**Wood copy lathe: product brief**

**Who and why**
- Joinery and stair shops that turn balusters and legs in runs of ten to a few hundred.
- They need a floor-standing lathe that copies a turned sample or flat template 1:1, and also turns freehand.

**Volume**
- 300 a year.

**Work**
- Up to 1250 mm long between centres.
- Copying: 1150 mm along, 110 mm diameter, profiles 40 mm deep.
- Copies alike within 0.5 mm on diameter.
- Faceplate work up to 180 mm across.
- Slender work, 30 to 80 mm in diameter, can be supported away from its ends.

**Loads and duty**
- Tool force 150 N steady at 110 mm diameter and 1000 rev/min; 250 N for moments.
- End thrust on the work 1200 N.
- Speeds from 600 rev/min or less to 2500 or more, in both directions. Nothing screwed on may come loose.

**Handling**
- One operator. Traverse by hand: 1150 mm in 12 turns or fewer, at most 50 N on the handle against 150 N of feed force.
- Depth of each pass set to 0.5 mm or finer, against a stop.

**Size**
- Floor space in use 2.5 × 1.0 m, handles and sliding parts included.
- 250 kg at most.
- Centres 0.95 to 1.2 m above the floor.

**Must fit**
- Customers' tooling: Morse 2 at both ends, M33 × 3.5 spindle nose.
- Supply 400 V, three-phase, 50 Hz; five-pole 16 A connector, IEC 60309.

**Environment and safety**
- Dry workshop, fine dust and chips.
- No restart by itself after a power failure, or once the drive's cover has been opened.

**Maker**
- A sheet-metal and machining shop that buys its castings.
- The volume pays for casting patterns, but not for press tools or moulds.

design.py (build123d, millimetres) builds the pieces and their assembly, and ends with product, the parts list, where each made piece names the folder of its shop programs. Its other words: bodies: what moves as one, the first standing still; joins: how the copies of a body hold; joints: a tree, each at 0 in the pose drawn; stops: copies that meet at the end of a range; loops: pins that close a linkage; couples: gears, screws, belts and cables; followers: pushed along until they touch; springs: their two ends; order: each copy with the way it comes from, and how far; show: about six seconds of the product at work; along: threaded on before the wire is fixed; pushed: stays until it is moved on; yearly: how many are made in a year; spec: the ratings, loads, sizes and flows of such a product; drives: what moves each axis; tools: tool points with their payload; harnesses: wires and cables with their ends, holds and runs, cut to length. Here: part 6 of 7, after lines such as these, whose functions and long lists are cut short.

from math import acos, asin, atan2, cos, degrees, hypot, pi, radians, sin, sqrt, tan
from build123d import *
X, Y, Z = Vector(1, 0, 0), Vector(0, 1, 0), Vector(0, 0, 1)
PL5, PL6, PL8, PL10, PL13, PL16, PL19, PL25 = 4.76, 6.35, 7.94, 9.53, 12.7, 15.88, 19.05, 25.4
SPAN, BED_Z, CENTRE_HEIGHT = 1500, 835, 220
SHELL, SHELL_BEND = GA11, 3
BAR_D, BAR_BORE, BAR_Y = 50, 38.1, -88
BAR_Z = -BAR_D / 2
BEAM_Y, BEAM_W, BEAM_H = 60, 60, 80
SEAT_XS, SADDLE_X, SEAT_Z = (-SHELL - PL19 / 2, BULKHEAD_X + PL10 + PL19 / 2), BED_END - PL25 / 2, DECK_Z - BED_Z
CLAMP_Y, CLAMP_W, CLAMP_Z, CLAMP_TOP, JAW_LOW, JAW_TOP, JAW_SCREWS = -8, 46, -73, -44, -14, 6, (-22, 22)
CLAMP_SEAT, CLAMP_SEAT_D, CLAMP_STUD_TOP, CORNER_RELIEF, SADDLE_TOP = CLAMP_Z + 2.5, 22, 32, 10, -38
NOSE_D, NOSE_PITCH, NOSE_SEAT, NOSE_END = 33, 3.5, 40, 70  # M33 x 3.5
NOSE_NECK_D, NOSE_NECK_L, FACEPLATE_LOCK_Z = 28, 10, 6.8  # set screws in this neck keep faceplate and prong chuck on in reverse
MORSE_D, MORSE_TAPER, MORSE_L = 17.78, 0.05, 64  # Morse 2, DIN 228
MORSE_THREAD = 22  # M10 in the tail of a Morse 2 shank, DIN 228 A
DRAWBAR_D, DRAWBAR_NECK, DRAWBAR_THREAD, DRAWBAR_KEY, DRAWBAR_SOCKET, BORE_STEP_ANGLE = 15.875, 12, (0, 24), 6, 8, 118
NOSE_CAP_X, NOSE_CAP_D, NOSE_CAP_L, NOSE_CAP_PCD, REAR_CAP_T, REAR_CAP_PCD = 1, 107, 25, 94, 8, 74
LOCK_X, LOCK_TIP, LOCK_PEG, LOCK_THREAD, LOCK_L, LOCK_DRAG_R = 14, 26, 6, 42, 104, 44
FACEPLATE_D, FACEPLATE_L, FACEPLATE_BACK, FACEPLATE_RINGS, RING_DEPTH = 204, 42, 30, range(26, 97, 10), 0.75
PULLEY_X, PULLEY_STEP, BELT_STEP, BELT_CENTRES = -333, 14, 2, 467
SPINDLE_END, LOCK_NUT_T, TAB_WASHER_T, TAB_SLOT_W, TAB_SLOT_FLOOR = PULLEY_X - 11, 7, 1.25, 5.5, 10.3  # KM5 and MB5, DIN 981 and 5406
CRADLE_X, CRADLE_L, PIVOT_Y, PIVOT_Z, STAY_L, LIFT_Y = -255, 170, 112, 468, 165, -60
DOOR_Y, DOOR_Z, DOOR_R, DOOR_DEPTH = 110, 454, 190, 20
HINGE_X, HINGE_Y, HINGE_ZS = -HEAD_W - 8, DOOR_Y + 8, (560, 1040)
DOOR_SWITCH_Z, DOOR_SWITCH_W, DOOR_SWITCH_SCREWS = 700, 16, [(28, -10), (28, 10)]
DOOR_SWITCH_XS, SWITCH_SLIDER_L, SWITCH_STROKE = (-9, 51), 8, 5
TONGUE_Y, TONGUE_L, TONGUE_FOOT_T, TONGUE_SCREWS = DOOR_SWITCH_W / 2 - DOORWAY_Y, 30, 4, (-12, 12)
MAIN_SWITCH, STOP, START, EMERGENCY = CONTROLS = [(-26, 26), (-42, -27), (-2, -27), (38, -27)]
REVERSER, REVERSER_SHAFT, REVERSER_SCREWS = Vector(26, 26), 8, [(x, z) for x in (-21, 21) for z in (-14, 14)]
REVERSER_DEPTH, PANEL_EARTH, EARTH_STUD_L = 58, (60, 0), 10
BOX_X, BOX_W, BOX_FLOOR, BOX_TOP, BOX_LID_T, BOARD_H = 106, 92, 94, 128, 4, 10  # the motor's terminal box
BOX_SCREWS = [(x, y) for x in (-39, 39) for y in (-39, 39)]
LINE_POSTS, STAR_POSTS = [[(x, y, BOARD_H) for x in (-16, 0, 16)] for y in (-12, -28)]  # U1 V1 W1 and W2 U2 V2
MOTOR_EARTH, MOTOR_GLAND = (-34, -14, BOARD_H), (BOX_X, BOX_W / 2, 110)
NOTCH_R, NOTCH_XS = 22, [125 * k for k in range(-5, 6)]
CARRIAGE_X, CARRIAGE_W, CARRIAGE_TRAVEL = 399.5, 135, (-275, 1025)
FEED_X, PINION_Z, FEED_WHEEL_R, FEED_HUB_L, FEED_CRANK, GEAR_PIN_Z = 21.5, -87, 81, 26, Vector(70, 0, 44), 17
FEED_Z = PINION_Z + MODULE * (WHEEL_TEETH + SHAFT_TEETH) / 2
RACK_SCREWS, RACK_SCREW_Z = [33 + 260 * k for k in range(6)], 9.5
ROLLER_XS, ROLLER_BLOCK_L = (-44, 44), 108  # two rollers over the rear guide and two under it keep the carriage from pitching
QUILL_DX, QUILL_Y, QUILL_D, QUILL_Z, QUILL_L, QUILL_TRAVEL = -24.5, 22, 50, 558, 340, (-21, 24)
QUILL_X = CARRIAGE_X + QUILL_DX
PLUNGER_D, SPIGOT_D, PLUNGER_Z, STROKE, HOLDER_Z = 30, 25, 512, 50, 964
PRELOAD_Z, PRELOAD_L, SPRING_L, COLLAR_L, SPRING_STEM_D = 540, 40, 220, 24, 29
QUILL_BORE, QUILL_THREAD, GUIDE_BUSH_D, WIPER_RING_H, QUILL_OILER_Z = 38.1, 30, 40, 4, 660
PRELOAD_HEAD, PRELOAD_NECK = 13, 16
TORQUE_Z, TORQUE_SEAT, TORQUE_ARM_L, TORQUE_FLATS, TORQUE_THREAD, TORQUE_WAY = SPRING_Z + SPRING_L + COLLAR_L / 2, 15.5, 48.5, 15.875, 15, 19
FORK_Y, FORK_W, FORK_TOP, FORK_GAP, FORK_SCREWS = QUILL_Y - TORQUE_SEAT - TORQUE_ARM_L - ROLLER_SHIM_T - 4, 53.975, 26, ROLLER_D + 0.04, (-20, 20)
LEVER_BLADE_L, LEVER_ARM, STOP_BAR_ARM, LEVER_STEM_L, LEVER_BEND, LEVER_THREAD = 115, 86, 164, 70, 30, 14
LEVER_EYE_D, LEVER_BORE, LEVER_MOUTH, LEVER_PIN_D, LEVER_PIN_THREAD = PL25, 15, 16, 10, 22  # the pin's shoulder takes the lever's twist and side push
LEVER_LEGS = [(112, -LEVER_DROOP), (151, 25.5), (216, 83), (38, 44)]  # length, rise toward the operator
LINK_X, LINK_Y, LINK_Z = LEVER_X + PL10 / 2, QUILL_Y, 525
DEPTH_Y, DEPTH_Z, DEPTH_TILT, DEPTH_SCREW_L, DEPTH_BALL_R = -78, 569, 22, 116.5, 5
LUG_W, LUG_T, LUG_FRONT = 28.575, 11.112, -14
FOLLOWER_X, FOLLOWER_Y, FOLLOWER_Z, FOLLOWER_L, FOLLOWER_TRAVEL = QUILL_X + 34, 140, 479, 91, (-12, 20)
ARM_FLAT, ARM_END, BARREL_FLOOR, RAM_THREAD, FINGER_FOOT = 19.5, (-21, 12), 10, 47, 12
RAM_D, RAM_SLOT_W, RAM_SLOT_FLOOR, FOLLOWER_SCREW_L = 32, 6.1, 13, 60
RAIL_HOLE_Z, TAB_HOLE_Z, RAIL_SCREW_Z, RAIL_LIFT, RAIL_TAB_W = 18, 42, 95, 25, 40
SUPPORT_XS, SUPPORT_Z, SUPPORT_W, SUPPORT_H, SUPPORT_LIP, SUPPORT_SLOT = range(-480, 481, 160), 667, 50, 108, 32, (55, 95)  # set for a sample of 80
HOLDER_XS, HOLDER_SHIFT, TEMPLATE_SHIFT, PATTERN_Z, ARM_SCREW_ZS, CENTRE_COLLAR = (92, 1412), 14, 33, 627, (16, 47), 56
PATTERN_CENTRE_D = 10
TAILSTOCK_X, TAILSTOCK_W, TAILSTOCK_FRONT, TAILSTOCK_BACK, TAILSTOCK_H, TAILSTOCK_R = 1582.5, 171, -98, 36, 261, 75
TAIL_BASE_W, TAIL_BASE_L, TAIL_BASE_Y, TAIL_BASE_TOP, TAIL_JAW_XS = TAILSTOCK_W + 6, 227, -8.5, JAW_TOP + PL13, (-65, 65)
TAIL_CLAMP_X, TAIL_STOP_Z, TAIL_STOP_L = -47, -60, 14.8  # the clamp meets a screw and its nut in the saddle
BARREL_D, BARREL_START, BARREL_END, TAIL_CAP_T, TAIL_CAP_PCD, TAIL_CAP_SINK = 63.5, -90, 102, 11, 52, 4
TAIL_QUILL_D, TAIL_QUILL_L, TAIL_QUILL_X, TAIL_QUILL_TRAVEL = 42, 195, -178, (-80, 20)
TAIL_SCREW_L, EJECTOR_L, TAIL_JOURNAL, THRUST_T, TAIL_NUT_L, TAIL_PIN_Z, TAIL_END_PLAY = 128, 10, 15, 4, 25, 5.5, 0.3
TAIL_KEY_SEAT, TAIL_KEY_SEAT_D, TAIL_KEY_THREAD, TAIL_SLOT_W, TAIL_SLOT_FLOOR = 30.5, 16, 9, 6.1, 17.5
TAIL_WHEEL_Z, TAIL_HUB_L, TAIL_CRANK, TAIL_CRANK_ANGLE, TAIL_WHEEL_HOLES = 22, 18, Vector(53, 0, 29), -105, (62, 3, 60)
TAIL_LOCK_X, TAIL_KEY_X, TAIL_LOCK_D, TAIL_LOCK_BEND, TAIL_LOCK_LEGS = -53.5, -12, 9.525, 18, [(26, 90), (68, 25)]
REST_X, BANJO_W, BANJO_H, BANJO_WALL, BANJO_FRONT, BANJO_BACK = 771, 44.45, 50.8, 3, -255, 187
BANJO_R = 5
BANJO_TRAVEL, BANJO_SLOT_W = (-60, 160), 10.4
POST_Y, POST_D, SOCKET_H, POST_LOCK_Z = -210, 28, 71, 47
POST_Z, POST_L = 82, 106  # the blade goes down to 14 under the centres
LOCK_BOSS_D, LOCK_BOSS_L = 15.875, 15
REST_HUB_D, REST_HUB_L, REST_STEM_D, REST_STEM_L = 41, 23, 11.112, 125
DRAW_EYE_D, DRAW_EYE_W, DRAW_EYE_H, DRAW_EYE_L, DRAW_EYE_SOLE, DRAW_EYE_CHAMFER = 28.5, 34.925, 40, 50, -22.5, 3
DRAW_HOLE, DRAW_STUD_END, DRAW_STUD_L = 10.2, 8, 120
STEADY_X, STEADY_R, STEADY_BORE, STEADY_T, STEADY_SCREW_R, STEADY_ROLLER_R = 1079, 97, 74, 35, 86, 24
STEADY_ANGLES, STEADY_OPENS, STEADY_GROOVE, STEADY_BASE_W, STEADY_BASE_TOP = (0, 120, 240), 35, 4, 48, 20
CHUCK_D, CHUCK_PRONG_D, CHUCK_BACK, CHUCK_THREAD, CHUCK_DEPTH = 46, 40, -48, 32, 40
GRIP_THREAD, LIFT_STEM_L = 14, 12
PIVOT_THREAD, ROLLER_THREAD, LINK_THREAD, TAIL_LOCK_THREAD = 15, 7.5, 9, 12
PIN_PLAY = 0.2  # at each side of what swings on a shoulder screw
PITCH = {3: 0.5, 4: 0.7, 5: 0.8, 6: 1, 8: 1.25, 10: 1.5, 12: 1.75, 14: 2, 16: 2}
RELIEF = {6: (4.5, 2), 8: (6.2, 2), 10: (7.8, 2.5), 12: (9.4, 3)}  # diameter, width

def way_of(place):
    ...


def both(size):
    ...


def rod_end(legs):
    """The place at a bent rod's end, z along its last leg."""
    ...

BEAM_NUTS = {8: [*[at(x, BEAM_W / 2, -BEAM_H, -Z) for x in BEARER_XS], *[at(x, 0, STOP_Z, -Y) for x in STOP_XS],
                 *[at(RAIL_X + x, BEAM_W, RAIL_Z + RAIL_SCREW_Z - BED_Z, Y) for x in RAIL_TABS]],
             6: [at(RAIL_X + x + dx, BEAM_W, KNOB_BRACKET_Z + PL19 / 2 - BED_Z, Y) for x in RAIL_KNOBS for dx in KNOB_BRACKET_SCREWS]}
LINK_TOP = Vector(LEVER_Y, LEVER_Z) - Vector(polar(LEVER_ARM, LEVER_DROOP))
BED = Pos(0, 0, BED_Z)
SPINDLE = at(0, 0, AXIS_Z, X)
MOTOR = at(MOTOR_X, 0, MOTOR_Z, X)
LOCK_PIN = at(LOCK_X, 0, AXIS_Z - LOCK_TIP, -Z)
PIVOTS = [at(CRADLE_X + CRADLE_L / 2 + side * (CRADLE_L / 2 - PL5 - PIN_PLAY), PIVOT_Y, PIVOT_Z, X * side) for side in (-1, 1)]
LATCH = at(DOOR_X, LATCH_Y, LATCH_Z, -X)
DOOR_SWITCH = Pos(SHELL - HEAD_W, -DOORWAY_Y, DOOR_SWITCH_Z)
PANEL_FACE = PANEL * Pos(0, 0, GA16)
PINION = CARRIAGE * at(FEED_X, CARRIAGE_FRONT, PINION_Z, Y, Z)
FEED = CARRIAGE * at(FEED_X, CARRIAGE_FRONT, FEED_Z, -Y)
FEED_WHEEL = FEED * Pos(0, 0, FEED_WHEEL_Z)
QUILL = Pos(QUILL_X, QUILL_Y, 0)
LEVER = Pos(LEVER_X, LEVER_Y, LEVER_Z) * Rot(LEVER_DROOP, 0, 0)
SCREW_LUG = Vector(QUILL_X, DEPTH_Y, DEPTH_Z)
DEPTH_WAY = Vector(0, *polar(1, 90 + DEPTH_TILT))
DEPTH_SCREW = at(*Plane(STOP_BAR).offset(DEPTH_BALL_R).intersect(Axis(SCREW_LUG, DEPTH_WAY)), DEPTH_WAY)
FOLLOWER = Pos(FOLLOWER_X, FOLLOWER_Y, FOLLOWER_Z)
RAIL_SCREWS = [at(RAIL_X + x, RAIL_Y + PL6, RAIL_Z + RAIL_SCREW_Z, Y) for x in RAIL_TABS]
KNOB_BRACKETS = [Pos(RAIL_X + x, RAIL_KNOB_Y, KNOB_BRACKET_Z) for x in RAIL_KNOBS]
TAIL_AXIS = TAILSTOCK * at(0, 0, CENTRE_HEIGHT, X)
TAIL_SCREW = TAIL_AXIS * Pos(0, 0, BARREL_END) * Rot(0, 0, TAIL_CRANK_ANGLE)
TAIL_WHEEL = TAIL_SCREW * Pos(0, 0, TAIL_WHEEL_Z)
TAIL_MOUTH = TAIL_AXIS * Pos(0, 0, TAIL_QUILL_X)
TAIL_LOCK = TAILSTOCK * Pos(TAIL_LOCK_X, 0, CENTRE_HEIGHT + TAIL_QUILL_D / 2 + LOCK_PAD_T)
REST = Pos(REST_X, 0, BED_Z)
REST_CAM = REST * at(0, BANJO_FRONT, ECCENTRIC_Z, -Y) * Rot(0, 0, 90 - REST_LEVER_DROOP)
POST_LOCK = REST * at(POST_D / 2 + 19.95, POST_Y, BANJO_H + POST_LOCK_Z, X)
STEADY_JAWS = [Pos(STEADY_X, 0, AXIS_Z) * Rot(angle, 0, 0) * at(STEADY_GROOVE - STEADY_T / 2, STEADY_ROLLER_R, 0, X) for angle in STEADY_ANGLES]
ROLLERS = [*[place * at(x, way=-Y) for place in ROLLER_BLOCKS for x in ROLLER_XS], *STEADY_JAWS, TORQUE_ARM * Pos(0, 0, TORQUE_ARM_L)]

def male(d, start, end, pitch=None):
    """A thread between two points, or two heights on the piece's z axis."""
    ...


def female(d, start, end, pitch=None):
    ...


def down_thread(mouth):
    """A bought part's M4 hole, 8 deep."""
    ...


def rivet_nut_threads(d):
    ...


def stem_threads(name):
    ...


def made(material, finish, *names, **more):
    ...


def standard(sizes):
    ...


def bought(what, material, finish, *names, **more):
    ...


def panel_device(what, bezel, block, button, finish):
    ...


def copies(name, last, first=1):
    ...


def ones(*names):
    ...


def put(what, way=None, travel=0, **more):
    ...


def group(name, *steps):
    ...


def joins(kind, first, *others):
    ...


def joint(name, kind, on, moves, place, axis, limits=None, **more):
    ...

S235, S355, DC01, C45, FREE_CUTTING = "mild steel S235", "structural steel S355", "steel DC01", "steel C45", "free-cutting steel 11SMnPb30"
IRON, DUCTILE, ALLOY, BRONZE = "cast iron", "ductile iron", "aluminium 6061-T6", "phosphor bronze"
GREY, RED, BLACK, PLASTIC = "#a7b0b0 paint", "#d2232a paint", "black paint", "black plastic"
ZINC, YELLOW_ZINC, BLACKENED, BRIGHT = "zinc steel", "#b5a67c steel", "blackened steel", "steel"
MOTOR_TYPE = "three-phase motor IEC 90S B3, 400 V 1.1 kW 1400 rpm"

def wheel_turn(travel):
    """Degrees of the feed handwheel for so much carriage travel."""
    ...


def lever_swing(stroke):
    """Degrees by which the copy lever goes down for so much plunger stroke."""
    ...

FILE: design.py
PIECES = {
    **made(S235, GREY, "Head foot", "Head bed wall", "Head door wall", "Head hood", "Head back", "Bulkhead", "Bearing tube", "Tail foot", "Tail bed wall", "Tail wall",
           "Tail hood", "Tail deck", "Guide seat", "Guide saddle", "Guide end cap", "Tray ledge", "Switch tab", "Tie bar", "Motor cradle", "Lock pin guide",
           "Tailstock base", "Tailstock pad", "Tailstock end", "Tailstock wrap"),
    **made(DC01, GREY, "Switchgear plate", "Switchgear front"),
    **made(DC01, ZINC, "Switchgear lid"),
    **made("rubber", "black rubber", "Switchgear gasket"),
    **made(DC01, RED, "Tool tray", "Belt door", "Door rim", "Louvred cover"),
    **made(C45, BRIGHT, "Round guide", "Pinion shaft", "Shaft gear", "Wheel gear", "Wheel shaft", "Tail quill", "Drive centre"),
    **made("alloy steel 42CrMo4", BRIGHT, "Eccentric shaft"),  # from quenched and tempered bar
    **made(S235, BRIGHT, "Rear guide", "Tool rest"),
    **made(C45, BLACKENED, "Rack", "Follower finger", "Blunt finger", "Torque fork"),
    **made(C45, BRIGHT, "Centre pin", threads=[female(10, -MORSE_L, MORSE_THREAD - MORSE_L)]),
    **made(C45, BLACKENED, "Drawbar", threads=[male(10, *DRAWBAR_THREAD)]),
    **made(C45, BRIGHT, "Spindle", threads=[male(NOSE_D, NOSE_SEAT + NOSE_NECK_L, NOSE_END, NOSE_PITCH), male(25, SPINDLE_END, PULLEY_X + 1, 1.5)]),
    **made(IRON, "#55584d steel", "Faceplate", threads=[female(NOSE_D, 0, FACEPLATE_L, NOSE_PITCH)]),
    **made(C45, BLACKENED, "Prong chuck", threads=[female(NOSE_D, CHUCK_BACK, CHUCK_BACK + CHUCK_THREAD, NOSE_PITCH)]),
    **made(C45, BLACKENED, "Small faceplate", threads=[female(NOSE_D, 0, FACEPLATE_L, NOSE_PITCH)]),
    **made(C45, ZINC, "Nose cap", threads=[female(12, (0, -25.5, LOCK_X - NOSE_CAP_X), (0, -NOSE_CAP_D / 2, LOCK_X - NOSE_CAP_X))]),
    **made(C45, ZINC, "Spindle lock pin", threads=[male(12, LOCK_PEG, LOCK_THREAD - 3), male(8, LOCK_L + RELIEF[8][1], LOCK_L + GRIP_THREAD)]),
    **made(FREE_CUTTING, BLACKENED, "Rear cap", "Pulley spacer", "Small cotter", "Small cotter nut", "Large cotter", "Large cotter nut", "Rail spacer"),
    **made(ALLOY, "aluminium", "Spindle pulley", "Motor pulley"),
    **made(S235, GREY, "Motor lug", threads=[female(10, (-PL13 / 2, 0, 0), (PL13 / 2, 0, 0))]),
    **made(FREE_CUTTING, ZINC, "Pivot screw", threads=[male(10, -PIVOT_THREAD, -RELIEF[10][1])]),
    **made(FREE_CUTTING, ZINC, "Lift stem", threads=stem_threads("Lift stem")),
    **made(S235, ZINC, "Motor stay", "Tool holder", "Head pattern holder", "Tail pattern holder", "Sample support", "Spanner"),
    **made("ABS", PLASTIC, "Panel frame"),
    **made("aluminium 5052-H32", "#e4e4e8 paint", "Control panel", "Handwheel disc"),

    **made(S235, RED, "Carriage left side", "Carriage right side", "Carriage top", "Carriage floor", "Carriage front", "Carriage web"),
    **made(ALLOY, RED, "Gear cover", "Bush flange"),
    **made("PA6 cast", "white plastic", "Slide bush"),
    **made(S235, BLACKENED, "Roller block", threads=[female(8, (x, 0, 0), (x, PL16, 0)) for x in ROLLER_XS]),
    **made(FREE_CUTTING, ZINC, "Roller pin", threads=[male(8, -ROLLER_THREAD, -RELIEF[8][1])]),
    **made("felt", "#3c3a30 felt", "Wiper felt", "Guide felt"),
    **made(DC01, ZINC, "Wiper plate"),
    **made(DC01, BLACKENED, "Adjusting plate"),
    **made(C45, BLACKENED, "Copy quill", threads=[female(42, 0, QUILL_THREAD, 1.5)]),
    **made(BRONZE, "bronze", "Plunger bush"),
    **made(FREE_CUTTING, BLACKENED, "Torque arm", threads=[male(12, -TORQUE_THREAD, -RELIEF[12][1]), female(8, TORQUE_ARM_L, TORQUE_ARM_L - ROLLER_THREAD - 2)]),
    **made(C45, BRIGHT, "Plunger", threads=[female(12, *[(TORQUE_SEAT - x, 0, TORQUE_Z - PLUNGER_Z) for x in (0, TORQUE_THREAD + 1)])]),
    **made("spring steel", BLACKENED, "Plunger spring"),
    **made(IRON, BLACKENED, "Preload nut", threads=[male(42, PRELOAD_NECK, PRELOAD_L, 1.5)]),
    **made("high-speed steel M2", BRIGHT, "Cutter"),
    **made(S235, YELLOW_ZINC, "Quill bracket", "Lug flange", "Stop bar", "Link"),
    **made(S235, YELLOW_ZINC, "Plunger bracket", threads=[female(6, *[(LINK_X + PL5 + 2 * PIN_PLAY + x - QUILL_X, LINK_Y - QUILL_Y, LINK_Z - PLUNGER_Z) for x in (0, 11)])]),
    **made(S235, YELLOW_ZINC, "Depth screw lug", threads=[female(14, 0, -LUG_T)]),
    **made(FREE_CUTTING, ZINC, "Depth screw", threads=[male(14, 3, DEPTH_SCREW_L), male(8, DEPTH_SCREW_L + RELIEF[8][1], DEPTH_SCREW_L + GRIP_THREAD)]),
    **made(S355, YELLOW_ZINC, "Lever plate", threads=[female(6, (-PL10 / 2, -LEVER_ARM, 0), (PL10 / 2, -LEVER_ARM, 0))]),
    **made(S355, YELLOW_ZINC, "Lever rod", threads=[female(8, *[(rod_end(LEVER_LEGS) * Pos(0, 0, z)).position for z in (0, -LEVER_THREAD)])]),
    **made(FREE_CUTTING, YELLOW_ZINC, "Lever stem", threads=stem_threads("Lever stem")),
    **made(FREE_CUTTING, ZINC, "Lever pin", threads=[male(LEVER_PIN_D, -LEVER_PIN_THREAD, -RELIEF[LEVER_PIN_D][1])]),
    **made(FREE_CUTTING, ZINC, "Link pin", threads=[male(6, -LINK_THREAD, -RELIEF[6][1])]),
    **made(S235, BLACKENED, "Lever bracket", "Follower arm", "Follower barrel", "Pattern rail", "Knob bracket", "Guide jaw", "Middle shoe", "Post socket", "Rest post"),
    **made(S235, BLACKENED, "Rail nut", threads=[female(8, 0, -PL16)]),
    **made(FREE_CUTTING, BLACKENED, "Follower ram", threads=[female(10, 0, RAM_THREAD)]),
    **made(C45, ZINC, "Tail key screw", threads=[male(8, -TAIL_KEY_THREAD, -RELIEF[8][1])]),
    **made(FREE_CUTTING, YELLOW_ZINC, "Follower screw", threads=[male(10, BARREL_FLOOR + 3, FOLLOWER_SCREW_L)]),
    **made(S235, ZINC, "Pattern arm", threads=[female(PATTERN_CENTRE_D, (-10, 0, 0), (10, 0, 0))]),
    **made(C45, ZINC, "Pattern centre", threads=[male(PATTERN_CENTRE_D, -22, CENTRE_COLLAR - 4)]),

    **made(S235, GREY, "Tail barrel", threads=[female(10, (0, TAIL_QUILL_D / 2, TAIL_LOCK_X), (0, BARREL_D / 2, TAIL_LOCK_X))]),
    **made(IRON, GREY, "Tail cap"),
    **made(BRONZE, "bronze", "Tail feed nut", threads=[female(16, 0, TAIL_NUT_L)]),  # left hand
    **made(C45, BRIGHT, "Tail feed screw", threads=[male(16, -TAIL_SCREW_L, -9)]),  # left hand
    **made(FREE_CUTTING, ZINC, "Tail collar", "Tommy pin", "Handwheel washer"),
    **made("brass C360", "brass", "Tail lock pad"),
    **made(C45, ZINC, "Tail lock lever", threads=[male(10, 0, TAIL_LOCK_THREAD), male(10, *[(rod_end(TAIL_LOCK_LEGS) * Pos(0, 0, z)).position for z in (0, -GRIP_THREAD)])]),
    **made(DUCTILE, RED, "Bed clamp", threads=[female(10, (0, CLAMP_Y, CLAMP_SEAT), (0, CLAMP_Y, CLAMP_TOP))]),
    **made(DUCTILE, RED, "Rest clamp", "Steady frame"),
    **made(S235, ZINC, "Draw eye", threads=[female(10, DRAW_EYE_SOLE, DRAW_EYE_SOLE + DRAW_STUD_END)]),
    **made(S235, BLACKENED, "Post lock boss", threads=[female(8, 0, LOCK_BOSS_L)]),
    **made(S235, "#6b6e5e steel", "Rest base", "Rest base plug"),
    **made(S235, ZINC, "Eccentric hub"),
    **made(S355, ZINC, "Rest lever stem", threads=[male(8, REST_STEM_L + RELIEF[8][1], REST_STEM_L + GRIP_THREAD)]),
    **made(S235, YELLOW_ZINC, "Steady slide", threads=[female(8, 0, -PL8)]),

    **standard({
        "ISO4762 M4x16": ["Tail cap screw"], "ISO4762 M4x20": ["Door switch screw"], "ISO4762 M5x16": ["Rear cap screw", "Follower arm screw", "Lever bracket screw"],
        "ISO4762 M6x12": ["Tray screw"], "ISO4762 M6x20": ["Roller block screw", "Steady jaw screw", "Fork screw"],
        "ISO4762 M6x25": ["Tail jaw screw", "Shoe screw"], "ISO4762 M6x35": ["Nose cap screw"], "ISO4762 M6x45": ["Gear cover screw"], "ISO4762 M6x65": ["Knob bracket screw"],
        "ISO4762 M8x16": ["Stop screw", "Pattern holder screw"], "ISO4762 M8x20": ["Seat screw", "Rear guide screw", "Steady slide screw", "Tail stop screw", "Sample support screw"],
        "ISO4762 M8x25": ["Small cotter screw", "Bulkhead screw"], "ISO4762 M8x40": ["Round guide screw", "Large cotter screw"], "ISO4762 M10x50": ["Saddle screw"],
        "ISO4017 M5x12": ["Lug flange screw"], "ISO4017 M6x12": ["Follower key screw"], "ISO4017 M6x25": ["Pattern arm screw", "Finger screw"],
        "ISO4017 M8x10": ["Cutter screw"], "ISO4017 M8x25": ["Motor bolt", "Quill lock screw"], "ISO4017 M8x60": ["Rail screw"],
        "ISO7045 M3x6": ["Reversing switch screw"],
        "ISO7045 M4x6": ["DIN rail screw", "Motor terminal screw", "Motor earth screw", "Panel earth screw", "Door earth screw", "Tongue screw"],
        "ISO7045 M4x10": ["Panel screw", "Wiper screw", "Inlet screw", "Terminal lid screw", "Switchgear lid screw"], "ISO7045 M5x8": ["Latch screw", "Cover screw", "Earth screw"],
        "ISO10642 M5x12": ["Handwheel screw", "Eccentric screw"], "ISO10642 M5x16": ["Rack screw", "Flange screw"],
        "ISO4026 M6x8": ["Chuck set screw", "Small faceplate screw"], "ISO4026 M6x10": ["Pulley set screw"], "ISO4026 M6x20": ["Faceplate set screw"],
        "ISO4032 M8": ["Motor nut", "Lift stem nut", "Tail stop nut"], "ISO4032 M10": ["Tail clamp nut", "Pivot nut", "Pattern centre nut"],
        "ISO7040 M8": ["Knob stop nut"], "ISO7040 M10": ["Lever pin nut"], "CLINCH M5": ["Earth nut"], "DIN315 M10": ["Rest wing nut"],
        "ISO7089 M4": ["Motor terminal washer"], "ISO7089 M6": ["Tray washer"],
        "ISO7089 M8": ["Motor washer", "Lever washer", "Rail washer", "Steady slide washer", "Sample support washer"], "ISO7089 M10": ["Stay washer", "Clamp washer"],
        "DIN6799 8": ["Follower clip"], "ISO2338 8x20": ["Seat dowel"], "GLAND M16": ["Cable gland"],
        "BEARING 6208": ["Front bearing inner", "Front bearing outer"], "BEARING 6206": ["Rear bearing inner", "Rear bearing outer"],
        "BEARING 6202": ["Pinion bearing inner", "Pinion bearing outer"], "BEARING 6000": ["Roller inner", "Roller outer"]}),

    **bought(MOTOR_TYPE, "aluminium", GREY, "Motor case", grams=12600,
             threads=[female(16, MOTOR_GLAND, Vector(MOTOR_GLAND) - Y * 6, 1.5), down_thread(Vector(BOX_X, 0, BOX_FLOOR) + MOTOR_EARTH),
                      *[down_thread((BOX_X + x, y, BOX_TOP)) for x, y in BOX_SCREWS]]),
    **bought(MOTOR_TYPE, "bakelite", "#5a3a22 plastic", "Motor terminal board", threads=[down_thread(post) for post in LINE_POSTS + STAR_POSTS]),
    **bought(MOTOR_TYPE, "brass", "brass", "Star link"),
    **bought(MOTOR_TYPE, "aluminium", GREY, "Terminal lid"),
    **bought(MOTOR_TYPE, "steel", BRIGHT, "Motor shaft"),
    **bought("raw-edge cogged V belt ZX 10 x 6 x 1250", "rubber", "black rubber", "V belt"),
    **bought("circlip DIN 471 40", "spring steel", BLACKENED, "Spindle circlip", flexible=True),
    **bought("circlip DIN 471 12", "spring steel", BLACKENED, "Gear circlip", flexible=True),
    **bought("slotted spring pin ISO 8752 4x24", "spring steel", BLACKENED, "Gear pin"),
    **bought("slotted spring pin ISO 8752 4x20", "spring steel", BLACKENED, "Handwheel pin"),
    **bought("double-end stud M10, 120 long", "steel", ZINC, "Draw stud", threads=[male(10, -DRAW_STUD_END, 0), male(10, -DRAW_STUD_L, 40 - DRAW_STUD_L)]),
    **bought("threaded stud M10x100, class 8.8", "steel", ZINC, "Clamp stud", threads=[male(10, -100, 0)]),
    **bought("countersunk blind rivet nut M8, grip 3.5 to 6", "steel", ZINC, "Large rivet nut", set=True, threads=rivet_nut_threads(8)),
    **bought("countersunk blind rivet nut M6, grip 3.5 to 6", "steel", ZINC, "Small rivet nut", set=True, threads=rivet_nut_threads(6)),
    **bought("slotted spring pin ISO 8752 4x5", "spring steel", BLACKENED, "Slide bush pin"),
    **bought("set screw M4x4 with a nylon tip", "steel", BLACKENED, "Lock pin drag screw", threads=[male(4, -4, 0)]),
    **bought("serrated lock washer DIN 6798 A 5.3", "spring steel", ZINC, "Earth washer"),
    **bought("ribbed tube plug 38", "PE", PLASTIC, "Guide plug"),
    **bought("lock nut KM5", "steel", BLACKENED, "Spindle nut", threads=[female(25, 0, 7, 1.5)]),
    **bought("lock washer MB5", "steel", BRIGHT, "Spindle tab washer"),
    **bought("parallel key DIN 6885 8x7x40", "steel", BRIGHT, "Spindle key", "Motor key"),
    **bought("parallel key DIN 6885 6x6x18", "steel", BRIGHT, "Holder key"),
    **bought("parallel key DIN 6885 5x5x16", "steel", BRIGHT, "Eccentric key"),
    **bought("parallel key DIN 6885 4x4x12", "steel", BRIGHT, "Gear key", "Handwheel key"),
    **bought("needle thrust bearing AXK 1528 with two washers AS 1528", "steel", BRIGHT, "Tail thrust bearing"),
    **bought("spacer sleeve 6.4x10x12", "steel", BLACKENED, "Finger spacer"),
    **bought("shim ring DIN 988 10x14x2", "steel", BRIGHT, "Roller shim"),
    **bought("sintered bronze bush 14x18x12", "bronze", "bronze", "Wheel shaft bush"),
    **bought("sintered bronze bush 20x26x10", "bronze", "bronze", "Eccentric bush"),
    **bought("press-in ball oiler 8", "brass", "brass", "Oiler"),
    **bought("press-in ball oiler 6", "brass", "brass", "Quill oiler"),
    **bought("flush press-in ball oiler 6", "brass", "brass", "Bush oiler"),
    **bought("metal-cased wiper ring 30x40x4", "rubber NBR", "black rubber", "Plunger wiper"),
    **bought("edge trim for 2 mm sheet, 70 long", "rubber", "black rubber", "Notch trim"),
    **bought("tapered grip 22 x 55, M8", "bakelite", PLASTIC, "Spindle lock grip", "Lift grip", "Lever grip", "Rest lever grip", threads=[female(8, 0, 16)]),
    **bought("tapered grip 22 x 55, M10", "bakelite", PLASTIC, "Tail lock grip", threads=[female(10, 0, 16)]),
    **bought("disc handwheel 160, steel bush, keyed bore 12", "bakelite", PLASTIC, "Feed handwheel", threads=[female(8, FEED_CRANK, FEED_CRANK - Z * 12)]),
    **bought("disc handwheel 160, steel bush, keyed bore 12", "steel", BLACKENED, "Feed handwheel bush"),
    **bought("handwheel 125, steel bush, blind bore 12, cross hole 4", "bakelite", PLASTIC, "Tail handwheel", threads=[female(8, TAIL_CRANK, TAIL_CRANK - Z * 12)]),
    **bought("handwheel 125, steel bush, blind bore 12, cross hole 4", "steel", BLACKENED, "Tail handwheel bush"),
    **bought("revolving handle 80, M8", "steel", ZINC, "Feed crank pin", threads=[male(8, -10, 0)]),
    **bought("revolving handle 80, M8", "bakelite", PLASTIC, "Feed crank grip"),
    **bought("revolving handle 62, M8", "steel", ZINC, "Tail crank pin", threads=[male(8, -10, 0)]),
    **bought("revolving handle 62, M8", "bakelite", PLASTIC, "Tail crank grip"),
    **bought("cross knob 38, M8", "bakelite", PLASTIC, "Depth knob", threads=[female(8, 0, 16)]),
    **bought("cross knob screw 38, M10x20", "steel", PLASTIC, "Stay clamp screw", grams=35, threads=[male(10, -20, 0)]),
    **bought("knurled knob screw 36, M8x80", "steel", PLASTIC, "Rail knob", grams=55, threads=[male(8, -80, 0)]),
    **bought("adjustable clamp lever M8x20", "zinc", ZINC, "Post lock lever", threads=[male(8, -20, 0)]),
    **bought("adjustable clamp lever, tapped M10", "zinc", BLACK, "Steady clamp lever", threads=[female(10, 0, 20)]),
    **bought("weld-on hinge 64", "steel", GREY, "Hinge pin"),
    **bought("weld-on hinge 64", "steel", RED, "Hinge socket"),
    **bought("quarter-turn knob latch 19", "zinc", "chrome", "Latch body", threads=[male(19, -14, 0, 1)]),
    **bought("quarter-turn knob latch 19", "zinc", "chrome", "Latch knob", threads=[female(5, -DOOR_DEPTH - SHELL - 3, 7 - DOOR_DEPTH - SHELL)]),
    **bought("thin nut M19x1", "steel", ZINC, "Latch nut", threads=[female(19, 0, 4, 1)]),
    **bought("gland lock nut M16x1.5", "PA6", PLASTIC, "Gland nut", threads=[female(16, 0, 5, 1.5)]),
    **bought("cable gland M25x1.5", "PA6", PLASTIC, "Loom gland", threads=[male(25, -8, 0, 1.5)]),
    **bought("gland lock nut M25x1.5", "PA6", PLASTIC, "Loom gland nut", threads=[female(25, 0, 6, 1.5)]),
    **bought("latch tongue 24, square 8", "steel", ZINC, "Latch cam"),
    **bought("tongue safety switch, 1 NC with positive opening, IP67, 250 V 3 A", "PA6", PLASTIC, "Door switch", "Door switch plunger"),
    **bought("tongue for a safety switch on a hinged door", "steel", ZINC, "Switch tongue", threads=[female(4, (0, 0, z), (TONGUE_FOOT_T, 0, z)) for z in TONGUE_SCREWS]),
    **panel_device("main switch 22, three poles, 400 V 16 A", "Main switch bezel", "Main switch", "Main switch knob", PLASTIC),
    **panel_device("push button 22, black, 1 NC, 230 V 6 A", "Stop bezel", "Stop contact", "Stop button", PLASTIC),
    **panel_device("push button 22, white, 1 NO, 230 V 6 A", "Start bezel", "Start contact", "Start button", "white plastic"),
    **panel_device("emergency stop button 22, twist release, 1 NC, 230 V 6 A", "Emergency stop bezel", "Emergency stop contact", "Emergency stop button", "#e02a30 plastic"),
    **bought("key-operated reversing cam switch 1-0-2, key free in 1, three poles, 400 V 16 A", "PA6", "dark grey plastic", "Reversing switch",
             threads=[female(3, (x, y, 0), (x, y, -6)) for x, y in REVERSER_SCREWS]),
    **bought("key-operated reversing cam switch 1-0-2, key free in 1, three poles, 400 V 16 A", "zinc", "chrome", "Reversing knob"),
    **bought("tapped weld stud ISO 13918 IT M4x10", "aluminium", "aluminium", "Panel earth stud", threads=[down_thread(Z * EARTH_STUD_L)]),
    **bought("tapped weld stud ISO 13918 IT M4x10, coppered steel", "steel", "copper", "Door earth stud", threads=[down_thread(Z * EARTH_STUD_L)]),
    **bought("self-adhesive cable tie mount 12 x 12", "PA6", "white plastic", "Tie mount"),
    **bought("appliance inlet IEC 60309, 3P+N+E, 400 V 16 A", "PA6", "#c0281e plastic", "Supply inlet", grams=150),
    **bought("DIN rail 35 x 7.5 x 140", "steel", ZINC, "DIN rail"),
    **bought("circuit breaker 3-pole 400 V C10", "PA6", "light grey plastic", "Circuit breaker", grams=320),
    **bought("contactor 3-pole 400 V 9 A, coil 230 V, with overload relay 2.5 to 4 A", "PA6", "dark grey plastic", "Contactor", grams=320),
    **bought("contactor 3-pole 400 V 9 A, coil 230 V, with overload relay 2.5 to 4 A", "PA6", "dark grey plastic", "Overload relay", grams=130),
    **bought("rail terminal block 4 mm2, 800 V 32 A, 3 + N + twin earth", "PA6", "grey plastic", "Terminal block", grams=80),
    **bought("live centre, Morse 2", "steel", "#6a6a6a steel", "Live centre", "Live centre point"),
    **bought("keyed drill chuck 3 to 16, B16", "steel", BRIGHT, "Drill chuck"),
    **bought("keyed drill chuck 3 to 16, B16", "steel", BLACKENED, "Drill chuck sleeve"),
    **bought("chuck arbor, Morse 2 to B16", "steel", BRIGHT, "Chuck arbor"),
    **bought("wing screw 48, M8x16", "steel", BLACKENED, "Template screw"),
    **bought("drill chuck key", "steel", BLACKENED, "Chuck key"),
    **bought("hex key 6", "steel", BLACKENED, "Hex key"),
}

BODIES = {
    "frame": ones("Head foot"),
    "spindle": ones("Spindle", "Front bearing inner", "Rear bearing inner", "Spindle circlip", "Pulley spacer", "Spindle key", "Spindle pulley", "Spindle nut",
                    "Spindle tab washer", "Faceplate", *copies("Faceplate set screw", 2), "Centre pin"),
    "drawbar": ones("Drawbar"),
    "spindle lock": ones("Spindle lock pin", "Spindle lock grip"),
    "cradle": ones("Motor cradle", "Motor case", "Cable gland-4", "Pivot screw-3", "Pivot nut", "Lift stem", "Lift stem nut", "Lift grip",
                   *copies("Motor bolt", 4), *copies("Motor washer", 4), *copies("Motor nut", 4), "Motor terminal board", "Star link", *copies("Motor terminal washer", 4),
                   *copies("Motor terminal screw", 6), "Motor earth screw", "Terminal lid", *copies("Terminal lid screw", 4)),
    "rotor": ones("Motor shaft", "Motor key", "Motor pulley", "Pulley set screw"),
    "stay": ones("Motor stay"),
    "door": ones("Belt door", "Door rim", *copies("Hinge socket", 2), "Latch body", "Latch nut", "Door earth stud-2", "Door earth screw-2", "Tie mount-2",
                 "Switch tongue", *copies("Tongue screw", 2)),
    "latch": ones("Latch knob", "Latch cam", "Latch screw"),
    "door switch": ones("Door switch plunger"),
    "main switch": ones("Main switch knob"),
    "reverser": ones("Reversing knob"),
    "start": ones("Start button"),
    "stop": ones("Stop button"),
    "emergency stop": ones("Emergency stop button"),
    "carriage": ones("Carriage left side", "Carriage right side", "Carriage top", "Carriage floor", "Carriage front", "Carriage web", "Gear cover", "Oiler",
                     "Quill lock screw", *copies("Gear cover screw", 4), *copies("Bush flange", 2), *copies("Slide bush", 2), *copies("Flange screw", 8),
                     *copies("Slide bush pin", 2), *copies("Roller block", 2), *copies("Adjusting plate", 2), *copies("Roller block screw", 4),
                     *copies("Roller pin", 4), *copies("Roller shim", 4), *copies("Roller inner", 4), *copies("Guide felt", 2), "Torque fork", *copies("Fork screw", 2),
                     *copies("Wiper felt", 4), *copies("Wiper plate", 4), *copies("Wiper screw", 8), *copies("Pinion bearing outer", 2), *copies("Wheel shaft bush", 2)),
    "pinion": ones("Pinion shaft", *copies("Pinion bearing inner", 2), "Gear key", "Shaft gear", "Gear circlip"),
    "feed wheel": ones("Wheel shaft", "Wheel gear", "Gear pin", "Feed handwheel", "Handwheel disc", "Handwheel key", "Handwheel washer", "Handwheel screw",
                       "Feed handwheel bush", "Feed crank pin"),
    "feed grip": ones("Feed crank grip"),
    "copy quill": ones("Copy quill", "Plunger bush", "Plunger wiper", "Quill oiler", "Bush oiler", "Preload nut", "Plunger spring", "Quill bracket", "Depth screw lug",
                       "Large cotter", "Large cotter nut", "Large cotter screw", "Lug flange", *copies("Lug flange screw", 4),
                       "Lever bracket", *copies("Lever bracket screw", 4), "Lever pin", "Lever pin nut"),
    "plunger": ones("Plunger", "Holder key", "Tool holder", "Cutter", *copies("Cutter screw", 2), *copies("Small cotter", 2), *copies("Small cotter nut", 2),
                    *copies("Small cotter screw", 2), "Plunger bracket", "Link pin-2", "Follower arm", *copies("Follower arm screw", 4), "Follower barrel",
                    "Follower key screw", "Torque arm", "Roller pin-8", "Roller shim-8", "Roller inner-8"),
    "lever": ones("Lever plate", "Lever rod", "Lever washer", "Lever stem", "Lever grip", "Stop bar", "Link pin-1"),
    "link": ones("Link"),
    "depth screw": ones("Depth screw", "Depth knob"),
    "follower screw": ones("Follower screw", "Follower clip"),
    "follower": ones("Follower ram", "Follower finger", "Finger spacer", "Finger screw"),
    "pattern rail": ones("Pattern rail", *copies("Rail nut", 2), "Head pattern holder", "Tail pattern holder", *copies("Pattern holder screw", 4),
                         *copies("Pattern arm", 2), *copies("Pattern arm screw", 4), *copies("Pattern centre", 2), *copies("Pattern centre nut", 2),
                         *[copy for name in ("Sample support", "Sample support washer", "Sample support screw") for copy in copies(name, len(SUPPORT_XS))]),
    **{f"rail knob {k}": [f"Rail knob-{k}", f"Knob stop nut-{k}"] for k in (1, 2)},
    "tailstock": ones("Tailstock base", "Tailstock pad", *copies("Tailstock end", 2), "Tailstock wrap", "Tail barrel", *copies("Guide jaw", 2), *copies("Tail jaw screw", 4),
                      "Bed clamp-1", "Clamp stud-1", "Clamp washer-1", "Tail clamp nut", "Tail key screw", "Tail cap", "Tail thrust bearing",
                      *copies("Tail cap screw", 4), "Tail lock pad", "Quill oiler-2", "Middle shoe", *copies("Shoe screw", 2)),
    "tail quill": ones("Tail quill", "Tail feed nut"),
    "live centre": ones("Live centre"),
    "live point": ones("Live centre point"),
    "tail wheel": ones("Tail feed screw", "Tail collar", "Tail handwheel", "Tail handwheel bush", "Handwheel pin", "Tail crank pin"),
    "tail grip": ones("Tail crank grip"),
    "tail lock": ones("Tail lock lever", "Tail lock grip"),
    "rest clamp": ones("Rest clamp"),
    "draw eye": ones("Draw eye", "Draw stud", "Clamp washer-3", "Rest wing nut"),
    "rest base": ones("Rest base", *copies("Rest base plug", 2), *copies("Eccentric bush", 2), "Post socket", "Post lock boss"),
    "eccentric": ones("Eccentric shaft", "Eccentric key", "Eccentric hub", "Handwheel washer-2", "Eccentric screw", "Rest lever stem", "Rest lever grip"),
    "tool rest": ones("Tool rest", "Rest post"),
    "post lock": ones("Post lock lever"),
    "steady": ones("Steady frame", "Guide jaw-3", *copies("Steady jaw screw", 2), "Bed clamp-2", "Clamp stud-2", "Clamp washer-2", "Steady clamp lever",
                   *copies("Steady slide washer", 3), *copies("Steady slide screw", 3)),
    **{f"steady jaw {k}": [f"Steady slide-{k}", f"Roller pin-{k + 4}", f"Roller shim-{k + 4}", f"Roller inner-{k + 4}"] for k in (1, 2, 3)},
    **{f"roller {k}": [f"Roller outer-{k}"] for k in range(1, len(ROLLERS) + 1)},
}
ROLLER_CARRIERS = [*["carriage"] * 4, *[f"steady jaw {k}" for k in (1, 2, 3)], "plunger"]

TAIL_WALLS = ["Tail bed wall", "Tail wall"]
RIVET_NUTS = {f"{size} rivet nut-{k}": way_of(place) for size, d in (("Large", 8), ("Small", 6)) for k, place in enumerate(BEAM_NUTS[d], 1)}

# Seams are MIG, and ground smooth on the columns' outside; the earth studs are stud-welded.
# Shoulder screws, the torque arm, studs, grips, the motor's nuts and its pulley's set screw go in with thread-locking compound, which is no join here
JOINS = [
    *joins("weld", "Head foot", "Head bed wall", "Head door wall", "Head hood", "Head back"),
    *joins("weld", "Head hood", "Head bed wall", "Head door wall", "Head back", "Bulkhead", "Motor lug-3", "Switchgear plate", "Tie bar"),
    *joins("weld", "Head back", "Head bed wall", "Head door wall", "Bulkhead", *copies("Motor lug", 2)),
    *joins("weld", "Switchgear plate", "Switchgear front"),
    *joins("weld", "Bearing tube", "Head bed wall", "Bulkhead"),
    *joins("weld", "Head bed wall", "Tray ledge-1", "Lock pin guide"),
    *joins("weld", "Head door wall", "Switch tab", *copies("Hinge pin", 2), "Door earth stud-1"),
    *joins("weld", "Tail foot", *TAIL_WALLS, *copies("Tail hood", 2)),
    *joins("weld", "Tail deck", *TAIL_WALLS, *copies("Tail hood", 2)),
    *[pair for wall in TAIL_WALLS for pair in joins("weld", wall, *copies("Tail hood", 2))],
    *joins("weld", "Tail bed wall", "Tray ledge-2"),
    *joins("weld", "Rear guide", "Guide end cap"),
    *joins("weld", "Control panel", "Panel earth stud"),
    *joins("weld", "Belt door", "Door rim", *copies("Hinge socket", 2), "Door earth stud-2"),
    *[pair for side in ("left", "right") for pair in joins("weld", f"Carriage {side} side", "Carriage top", "Carriage floor", "Carriage front")],
    *joins("weld", "Carriage web", "Carriage floor", "Carriage right side"),
    *joins("weld", "Lug flange", "Depth screw lug"),
    *joins("weld", "Lever rod", "Lever plate", "Stop bar"),
    *joins("weld", "Follower arm", "Follower barrel"),
    *joins("weld", "Pattern rail", *copies("Rail nut", 2)),
    *joins("weld", "Tailstock base", "Tailstock pad", "Tailstock wrap"),
    *[pair for end in copies("Tailstock end", 2) for pair in joins("weld", end, "Tailstock base", "Tailstock wrap", "Tail barrel")],
    *joins("weld", "Rest base", "Post socket", *copies("Rest base plug", 2)),
    *joins("weld", "Post socket", "Post lock boss"),
    *joins("weld", "Rest post", "Tool rest"),
    *joins("weld", "Eccentric hub", "Rest lever stem"),
    *[pair for k, wall in enumerate(("Head bed wall", "Bulkhead"), 1) for piece in (wall, f"Guide seat-{k}")
      for pair in joins("press", piece, *copies("Seat dowel", 2 * k, 2 * k - 1))],
    *joins("press", "Spindle", "Front bearing inner", "Rear bearing inner"),
    *joins("press", "Spindle", "Centre pin"),  # a taper that the drawbar draws home and drives out
    *joins("press", "Pinion shaft", *copies("Pinion bearing inner", 2)),
    *joins("press", "Carriage front", "Pinion bearing outer-1", "Wheel shaft bush-1"),
    *joins("press", "Carriage web", "Pinion bearing outer-2"),
    *joins("press", "Gear cover", "Wheel shaft bush-2"),
    *joins("press", "Carriage top", "Oiler"),
    *joins("press", "Gear pin", "Wheel gear", "Wheel shaft"),
    *[pair for k in (1, 2) for pair in joins("press", f"Bush flange-{k}", f"Slide bush-{k}", f"Slide bush pin-{k}")],
    *joins("press", "Copy quill", "Plunger bush", "Plunger wiper", "Quill oiler", "Bush oiler"),
    *[[f"Rest base plug-{k}", f"Eccentric bush-{k}", "press"] for k in (1, 2)],
    *joins("press", "Tail quill", "Tail feed nut"),
    *joins("press", "Tail barrel", "Quill oiler-2"),
    *joins("press", "Handwheel pin", "Tail handwheel bush", "Tail feed screw"),
    *joins("press", "Drill chuck", "Chuck arbor"),  # a self-holding taper
    *joins("press", "Switchgear plate", "Earth nut"),
    *joins("press", "Round guide", "Guide plug"),
    *joins("crimp", "Rear guide", *RIVET_NUTS),  # upset behind the wall by the setting tool
    *joins("glue", "Feed handwheel", "Handwheel disc"),
    *joins("glue", "Head door wall", "Tie mount-1"),
    *joins("glue", "Belt door", "Tie mount-2"),
    *joins("glue", "Head back", "Tie mount-3"),
    *joins("glue", "Tool tray", *copies("Notch trim", len(NOTCH_XS))),
    *joins("snap", "DIN rail-1", "Circuit breaker", "Contactor"),
    *joins("snap", "DIN rail-2", "Terminal block"),
    *[[loose, "Tool tray-1", "rests"]
      for loose in ones("Tommy pin", "Hex key", "Drive centre", "Prong chuck", "Small faceplate", "Blunt finger", *copies("Template screw", 2), "Spanner", "Chuck key", "Drill chuck sleeve")],
]

# Carriage, tool rest, steady and tailstock share the bed: each has its whole way when the others are pushed together at its ends.
REST_TO_STEADY, STEADY_TO_TAILSTOCK = (BANJO_W + STEADY_BASE_W) / 2, (STEADY_BASE_W + TAIL_BASE_W) / 2
REST_ENDS = (CARRIAGE_X + CARRIAGE_TRAVEL[0] + FEED_X + sqrt((FEED_WHEEL_R + BANJO_R) ** 2 - (BANJO_R - FEED_Z) ** 2) + BANJO_W / 2 - BANJO_R,
             SADDLE_X - (PL25 + CLAMP_W) / 2 - TAIL_STOP_L - TAIL_CLAMP_X - STEADY_TO_TAILSTOCK - REST_TO_STEADY)
BED_WAYS = {"feed wheel": [wheel_turn(end) for end in CARRIAGE_TRAVEL],
            "rest along": [x - REST_X for x in REST_ENDS],
            "steady": [x + REST_TO_STEADY - STEADY_X for x in REST_ENDS],
            "tailstock": [x + REST_TO_STEADY + STEADY_TO_TAILSTOCK - TAILSTOCK_X for x in REST_ENDS]}
JAWS_OPEN = {f"steady jaw {k}": STEADY_OPENS for k in (1, 2, 3)}
REST_DRAWN_OUT = {"rest lever": 20, "rest across": BANJO_TRAVEL[0]}
REST_STOWED = {"rest lever": 20, "post lock": 90, "rest post.turn": 180, "rest across": 85}
STEADY_PARKED, LEVER_SWING = 330, lever_swing(STROKE)
LOCK_TURN = 4 * 360
DRAWBAR_TURN = 360 * (DRAWBAR_THREAD[1] + MORSE_L - NOSE_END) / PITCH[10]
DEPTH_TURN = 360 * (DEPTH_SCREW_L - (SCREW_LUG - DEPTH_SCREW.position).length) / PITCH[14]


def bed_cleared(name, rest=REST_DRAWN_OUT):
    slides = list(BED_WAYS)
    k = slides.index(name)
    return {**rest, **JAWS_OPEN, **{slide: BED_WAYS[slide][0] for slide in slides[:k]}, **{slide: BED_WAYS[slide][1] for slide in slides[:k:-1]}}


def stop(name, value, first, second):
    return {"joint": name, "at": value, "between": ones(first, second)}


JOINTS = [
    joint("spindle", "hinge", "frame", "spindle", SPINDLE, X),
    joint("drawbar", "screw", "spindle", "drawbar", SPINDLE, -X, [0, DRAWBAR_TURN], pitch=PITCH[10], after={"latch": 90, "door": 90}, comes_out=True),
    joint("motor", "hinge", "cradle", "rotor", MOTOR, X),
    joint("spindle lock", "screw", "frame", "spindle lock", LOCK_PIN, Z, [-12 * 360, LOCK_TURN], pitch=PITCH[12], comes_out=True,
          holds_by=ones("Lock pin drag screw", "Spindle lock pin")),
    joint("motor lift", "hinge", "frame", "cradle", PIVOTS[0], -X, [-5, 8], holds_by=ones("Stay washer", "Motor stay")),
    joint("stay", "hinge", "cradle", "stay", (CRADLE_X, -PIVOT_Y, PIVOT_Z), X),
    joint("latch", "hinge", "door", "latch", LATCH, X, [0, 90], holds_by=ones("Latch knob", "Latch body")),
    joint("door", "hinge", "frame", "door", (HINGE_X, HINGE_Y, HINGE_ZS[0]), -Z, [0, 179.5], after={"latch": 90}, lifts_off=True),
    joint("door switch", "slide", "frame", "door switch", DOOR_SWITCH * Pos(0, DOOR_SWITCH_W / 2, 0), -X, [0, SWITCH_STROKE]),
    joint("main switch", "hinge", "frame", "main switch", PANEL_FACE * Pos(MAIN_SWITCH), Y, [0, 90], holds_by=ones("Main switch knob", "Main switch bezel")),
    joint("reverser", "hinge", "frame", "reverser", PANEL_FACE * Pos(REVERSER), Y, [-60, 60], holds_by=ones("Reversing knob", "Reversing switch")),
    *[joint(name, "slide", "frame", name, PANEL_FACE * Pos(place), Y, [0, 4]) for name, place in (("start", START), ("stop", STOP), ("emergency stop", EMERGENCY))],

    joint("carriage", "slide", "frame", "carriage", (CARRIAGE_X, BAR_Y, BED_Z + BAR_Z), X, CARRIAGE_TRAVEL, after=bed_cleared("feed wheel", REST_STOWED)),
    joint("feed wheel", "hinge", "carriage", "feed wheel", FEED, Y, BED_WAYS["feed wheel"], after=bed_cleared("feed wheel", REST_STOWED)),
    joint("feed grip", "hinge", "feed wheel", "feed grip", FEED_WHEEL * Pos(FEED_CRANK), Y),
    joint("pinion", "hinge", "carriage", "pinion", PINION, Y),
    joint("copy quill", "slide", "carriage", "copy quill", QUILL * BED, Z, QUILL_TRAVEL, holds_by=ones("Quill lock screw", "Copy quill")),
    joint("lever", "hinge", "copy quill", "lever", LEVER, X, [0, LEVER_SWING], holds_by="hand"),
    joint("plunger", "slide", "copy quill", "plunger", QUILL * BED, -Z, [0, STROKE]),
    joint("link", "hinge", "lever", "link", (LINK_X, LINK_TOP.X, LINK_TOP.Y), X),
    # Turned in, the depth screw itself pushes the lever down through the whole stroke, about 1 a turn
    joint("depth screw", "screw", "copy quill", "depth screw", SCREW_LUG, -DEPTH_WAY, [0, DEPTH_TURN], pitch=PITCH[14], after={"lever": LEVER_SWING}),
    joint("follower screw", "hinge", "plunger", "follower screw", FOLLOWER, -Z, [360 * end / PITCH[10] for end in FOLLOWER_TRAVEL]),
    joint("follower", "slide", "plunger", "follower", FOLLOWER, Z, FOLLOWER_TRAVEL),
    joint("pattern rail", "slide", "frame", "pattern rail", RAIL_SCREWS[0], Z, both(RAIL_LIFT), holds_by=ones("Rail washer", "Pattern rail")),
    *[joint(f"rail knob {k + 1}", "hinge", "frame", f"rail knob {k + 1}", place, -Z, both(360 * RAIL_LIFT / PITCH[8])) for k, place in enumerate(KNOB_BRACKETS)],

    joint("tailstock", "slide", "frame", "tailstock", (TAILSTOCK_X, BAR_Y, BED_Z + BAR_Z), X, BED_WAYS["tailstock"], after=bed_cleared("tailstock"),
          holds_by=ones("Bed clamp-1", "Round guide")),
    joint("tail wheel", "hinge", "tailstock", "tail wheel", TAIL_SCREW, -X, [360 * end / PITCH[16] for end in TAIL_QUILL_TRAVEL], after={"tail lock": 90}),
    joint("tail grip", "hinge", "tail wheel", "tail grip", TAIL_WHEEL * Pos(TAIL_CRANK), X),
    joint("tail quill", "slide", "tailstock", "tail quill", TAIL_AXIS, -X, TAIL_QUILL_TRAVEL),
    joint("live centre", "slide", "tail quill", "live centre", TAIL_MOUTH, -X, [0, MORSE_L], comes_out=True, holds_by=ones("Live centre", "Tail quill")),
    joint("live point", "hinge", "live centre", "live point", TAIL_MOUTH, X),
    joint("tail lock", "screw", "tailstock", "tail lock", TAIL_LOCK, Z, [0, 6 * 360], pitch=PITCH[10], comes_out=True),

    joint("rest along", "slide", "frame", "rest clamp", (REST_X, BAR_Y, BED_Z + BAR_Z), X, BED_WAYS["rest along"], after=bed_cleared("rest along"),
          holds_by=ones("Rest clamp", "Round guide")),
    joint("rest swivel", "hinge", "rest clamp", "draw eye", REST * Pos(0, CLAMP_Y, CLAMP_TOP), Z,
          after={"rest lever": -20, "feed wheel": BED_WAYS["feed wheel"][0], "steady": STEADY_PARKED, **JAWS_OPEN}, holds_by=ones("Clamp washer-3", "Rest clamp")),
    joint("rest across", "slide", "draw eye", "rest base", REST_CAM, Y, BANJO_TRAVEL, after={"rest lever": 90}, holds_by=ones("Eccentric shaft", "Draw eye")),
    joint("rest lever", "hinge", "rest base", "eccentric", REST_CAM, Y, holds_by=ones("Eccentric shaft", "Draw eye")),
    joint("rest post", "turn-slide", "rest base", "tool rest", REST * Pos(0, POST_Y, POST_Z), Z, {"slide": [BANJO_H - POST_Z, BANJO_H + SOCKET_H - POST_Z], "turn": [-180, 180]},
          after={"post lock": 180}, comes_out=True, holds_by=ones("Post lock lever", "Rest post")),
    joint("post lock", "screw", "rest base", "post lock", POST_LOCK, X, [0, 13 * 360], pitch=PITCH[8], comes_out=True),
    joint("steady", "slide", "frame", "steady", (STEADY_X, BAR_Y, BED_Z + BAR_Z), X, BED_WAYS["steady"], after=bed_cleared("steady"),
          holds_by=ones("Bed clamp-2", "Round guide")),
    *[joint(f"steady jaw {k + 1}", "slide", "steady", f"steady jaw {k + 1}", place, place.x_axis.direction, [0, STEADY_OPENS],
            holds_by=[f"Steady slide washer-{k + 1}", f"Steady slide-{k + 1}"]) for k, place in enumerate(STEADY_JAWS)],
    *[joint(f"roller {k}", "hinge", body, f"roller {k}", place, way_of(place)) for k, (body, place) in enumerate(zip(ROLLER_CARRIERS, ROLLERS), 1)],
]


def roller_steps(k):
    way = way_of(ROLLERS[k - 1])
    return [put(f"Roller shim-{k}", way, 10), put([f"Roller inner-{k}", f"Roller outer-{k}"], way, 15), put(f"Roller pin-{k}", way, 25)]


def cotter_steps(name, k, way, travel):
    return [put(f"{name} nut-{k}", -way, travel), put(f"{name}-{k}", way, travel), put(f"{name} screw-{k}", way, travel)]


ORDER = [
    # Head column
    put("Head foot"), put("Head bed wall", Z, 30), put("Head back", Y, 30), put(copies("Motor lug", 2), -Y, 30), put("Bulkhead", -Y, 30), put("Bearing tube", X, 280),
    group("switchgear box", put("Switchgear plate"), put("Earth nut", Y, 10), put("Switchgear front", -Y, 140)),
    group("hood", put("Head hood"), put("@switchgear box", Y, 30), put(["Motor lug-3", "Tie bar"], Y, 30)),
    put("@hood", Vector(0, -1, 0.1).normalized(), 380),
    group("door wall", put("Head door wall"), put("Switch tab", X, 30), put([*copies("Hinge pin", 2), "Door earth stud-1"], -X, 20)), put("@door wall", -X, 60),
    put(["Tray ledge-1", "Lock pin guide"], X, 20),
    *[put(seat, turn={"at": [0, 0, BED_Z - BEAM_H], "axis": [-1, 0, 0], "angle": 90}, path=[[0, -38, -150], [-400, 0, 0]]) for seat in copies("Guide seat", 2)],
    put(copies("Seat dowel", 2), X, 30), put(copies("Seat dowel", 4, 3), -X, 130), put(copies("Seat screw", 4), X, 30), put(copies("Bulkhead screw", 4), -X, 130),
    # Spindle
    group("spindle", put("Spindle"), put(["Front bearing inner", "Front bearing outer"], -X, 350), put("Spindle circlip", -X, 330)), put("@spindle", X, 360),
    put("Nose cap", X, 80), put(copies("Nose cap screw", 4), X, 45), put("Spindle lock pin", -Z, 55), put("Spindle lock grip", -Z, 20), put("Lock pin drag screw", X, 15),
    put(["Rear bearing inner", "Rear bearing outer"], -X, 110), put("Rear cap", -X, 90), put(copies("Rear cap screw", 4), -X, 100),
    # Bed
    group("rear guide", put("Rear guide"), put("Guide end cap", X, 10), *[put(name, way, 20) for name, way in RIVET_NUTS.items()],
          put("Rack", -Y, 20), put(copies("Rack screw", len(RACK_SCREWS)), -Y, 25), put("Stop screw-1", -Y, 20)),
    put("@rear guide", X, 260), put("Round guide", X, 260), put("Guide plug", path=[[-20, 0, 0], [0, 30, 0], [-100, 0, 0]]),
    put([*copies("Round guide screw", 2), *copies("Rear guide screw", 2)], -Z, 60),
    # Carriage, with the copy quill
    group("carriage",
          put("Carriage left side"), put("Carriage floor", X, 20), put("Carriage web", Z, 20), put("Carriage front", -Y, 20), put("Carriage right side", X, 20),
          put("Carriage top", Z, 20), put("Oiler", Z, 20), put("Wheel shaft bush-1", -Y, 20),
          put("Torque fork", path=[[-6, 0, 0], [0, 180, 0]]), put(copies("Fork screw", 2), -Z, 35),
          group("copy quill", put("Copy quill"), put("Plunger bush", Z, 100), put(["Quill oiler", "Bush oiler"], -X, 15),
                group("quill bracket", put("Quill bracket"), group("depth lug", put("Lug flange"), put("Depth screw lug", -Y, 20)), put("@depth lug", -Y, 20),
                      put(copies("Lug flange screw", 4), -Y, 20), put("Lever bracket", Y, 20), put(copies("Lever bracket screw", 4), Y, 25)),
                put("@quill bracket", -Z, 40), *cotter_steps("Large cotter", 1, X, 70),
                put("Plunger", -Z, 450), put("Plunger spring", -Z, 300), put("Preload nut", -Z, 80), put("Plunger wiper", Z, 100)),
          put("@copy quill", -Z, 290), put("Quill lock screw", -X, 30), put("Torque arm", -Y, 175), put("Roller shim-8", -Y, 110),
          put(["Roller inner-8", "Roller outer-8"], path=[[0, BAR_Y - FORK_Y, 0], [-70, 0, 0]]), put("Roller pin-8", -Y, 120),
          group("pinion", put("Pinion shaft"), put(["Pinion bearing inner-2", "Pinion bearing outer-2"], -Y, 170)), put("@pinion", Y, 290),
          put(["Pinion bearing inner-1", "Pinion bearing outer-1"], -Y, 40), put("Gear key", Z, 10), put("Shaft gear", -Y, 30), put("Gear circlip", -Y, 10),
          group("wheel shaft", put("Wheel shaft"), put("Wheel gear", Y, 40), put("Gear pin", X, 30)), put("@wheel shaft", -Y, 30),
          group("gear cover", put("Gear cover"), put("Wheel shaft bush-2", -Y, 20)), put("@gear cover", -Y, 80), put(copies("Gear cover screw", 4), -Y, 60),
          put("Handwheel key", X, 10), put(["Feed handwheel", "Feed handwheel bush"], -Y, 40), put("Handwheel disc", -Y, 30),
          put("Handwheel washer", -Y, 30), put("Handwheel screw", -Y, 30), put(["Feed crank pin", "Feed crank grip"], -Y, 20),
          *[step for k, way in ((1, -X), (2, X)) for step in (
              group(f"flange {k}", put(f"Bush flange-{k}"), put(f"Guide felt-{k}", -way, 35), put(f"Slide bush-{k}", -way, 35), put(f"Slide bush pin-{k}", Y, 10)),
              put(f"@flange {k}", way, 30), put(copies("Flange screw", 4 * k, 4 * k - 3), way, 25))],
          *[step for k, way in ((1, Z), (2, -Z)) for step in (
              put(f"Adjusting plate-{k}", Y, 30), group(f"roller block {k}", put(f"Roller block-{k}"), *roller_steps(2 * k - 1), *roller_steps(2 * k)),
              put(f"@roller block {k}", Y, 50), put(copies("Roller block screw", 2 * k, 2 * k - 1), way, 35))],
          *[step for k, way in ((2, -X), (4, X)) for step in (
              put(copies("Wiper felt", k, k - 1), way, 10), put(copies("Wiper plate", k, k - 1), way, 10), put(copies("Wiper screw", 2 * k, 2 * k - 3), way, 20))]),
    put("@carriage", X, 1400), put("Stop screw-2", -Y, 20),
    group("saddle", put("Guide saddle"), group("tail stop", put("Tail stop screw"), put("Tail stop nut", X, 25)), put("@tail stop", -X, 20)),
    put("@saddle", -Z, 60), put(["Round guide screw-3", "Rear guide screw-3"], -Z, 60),
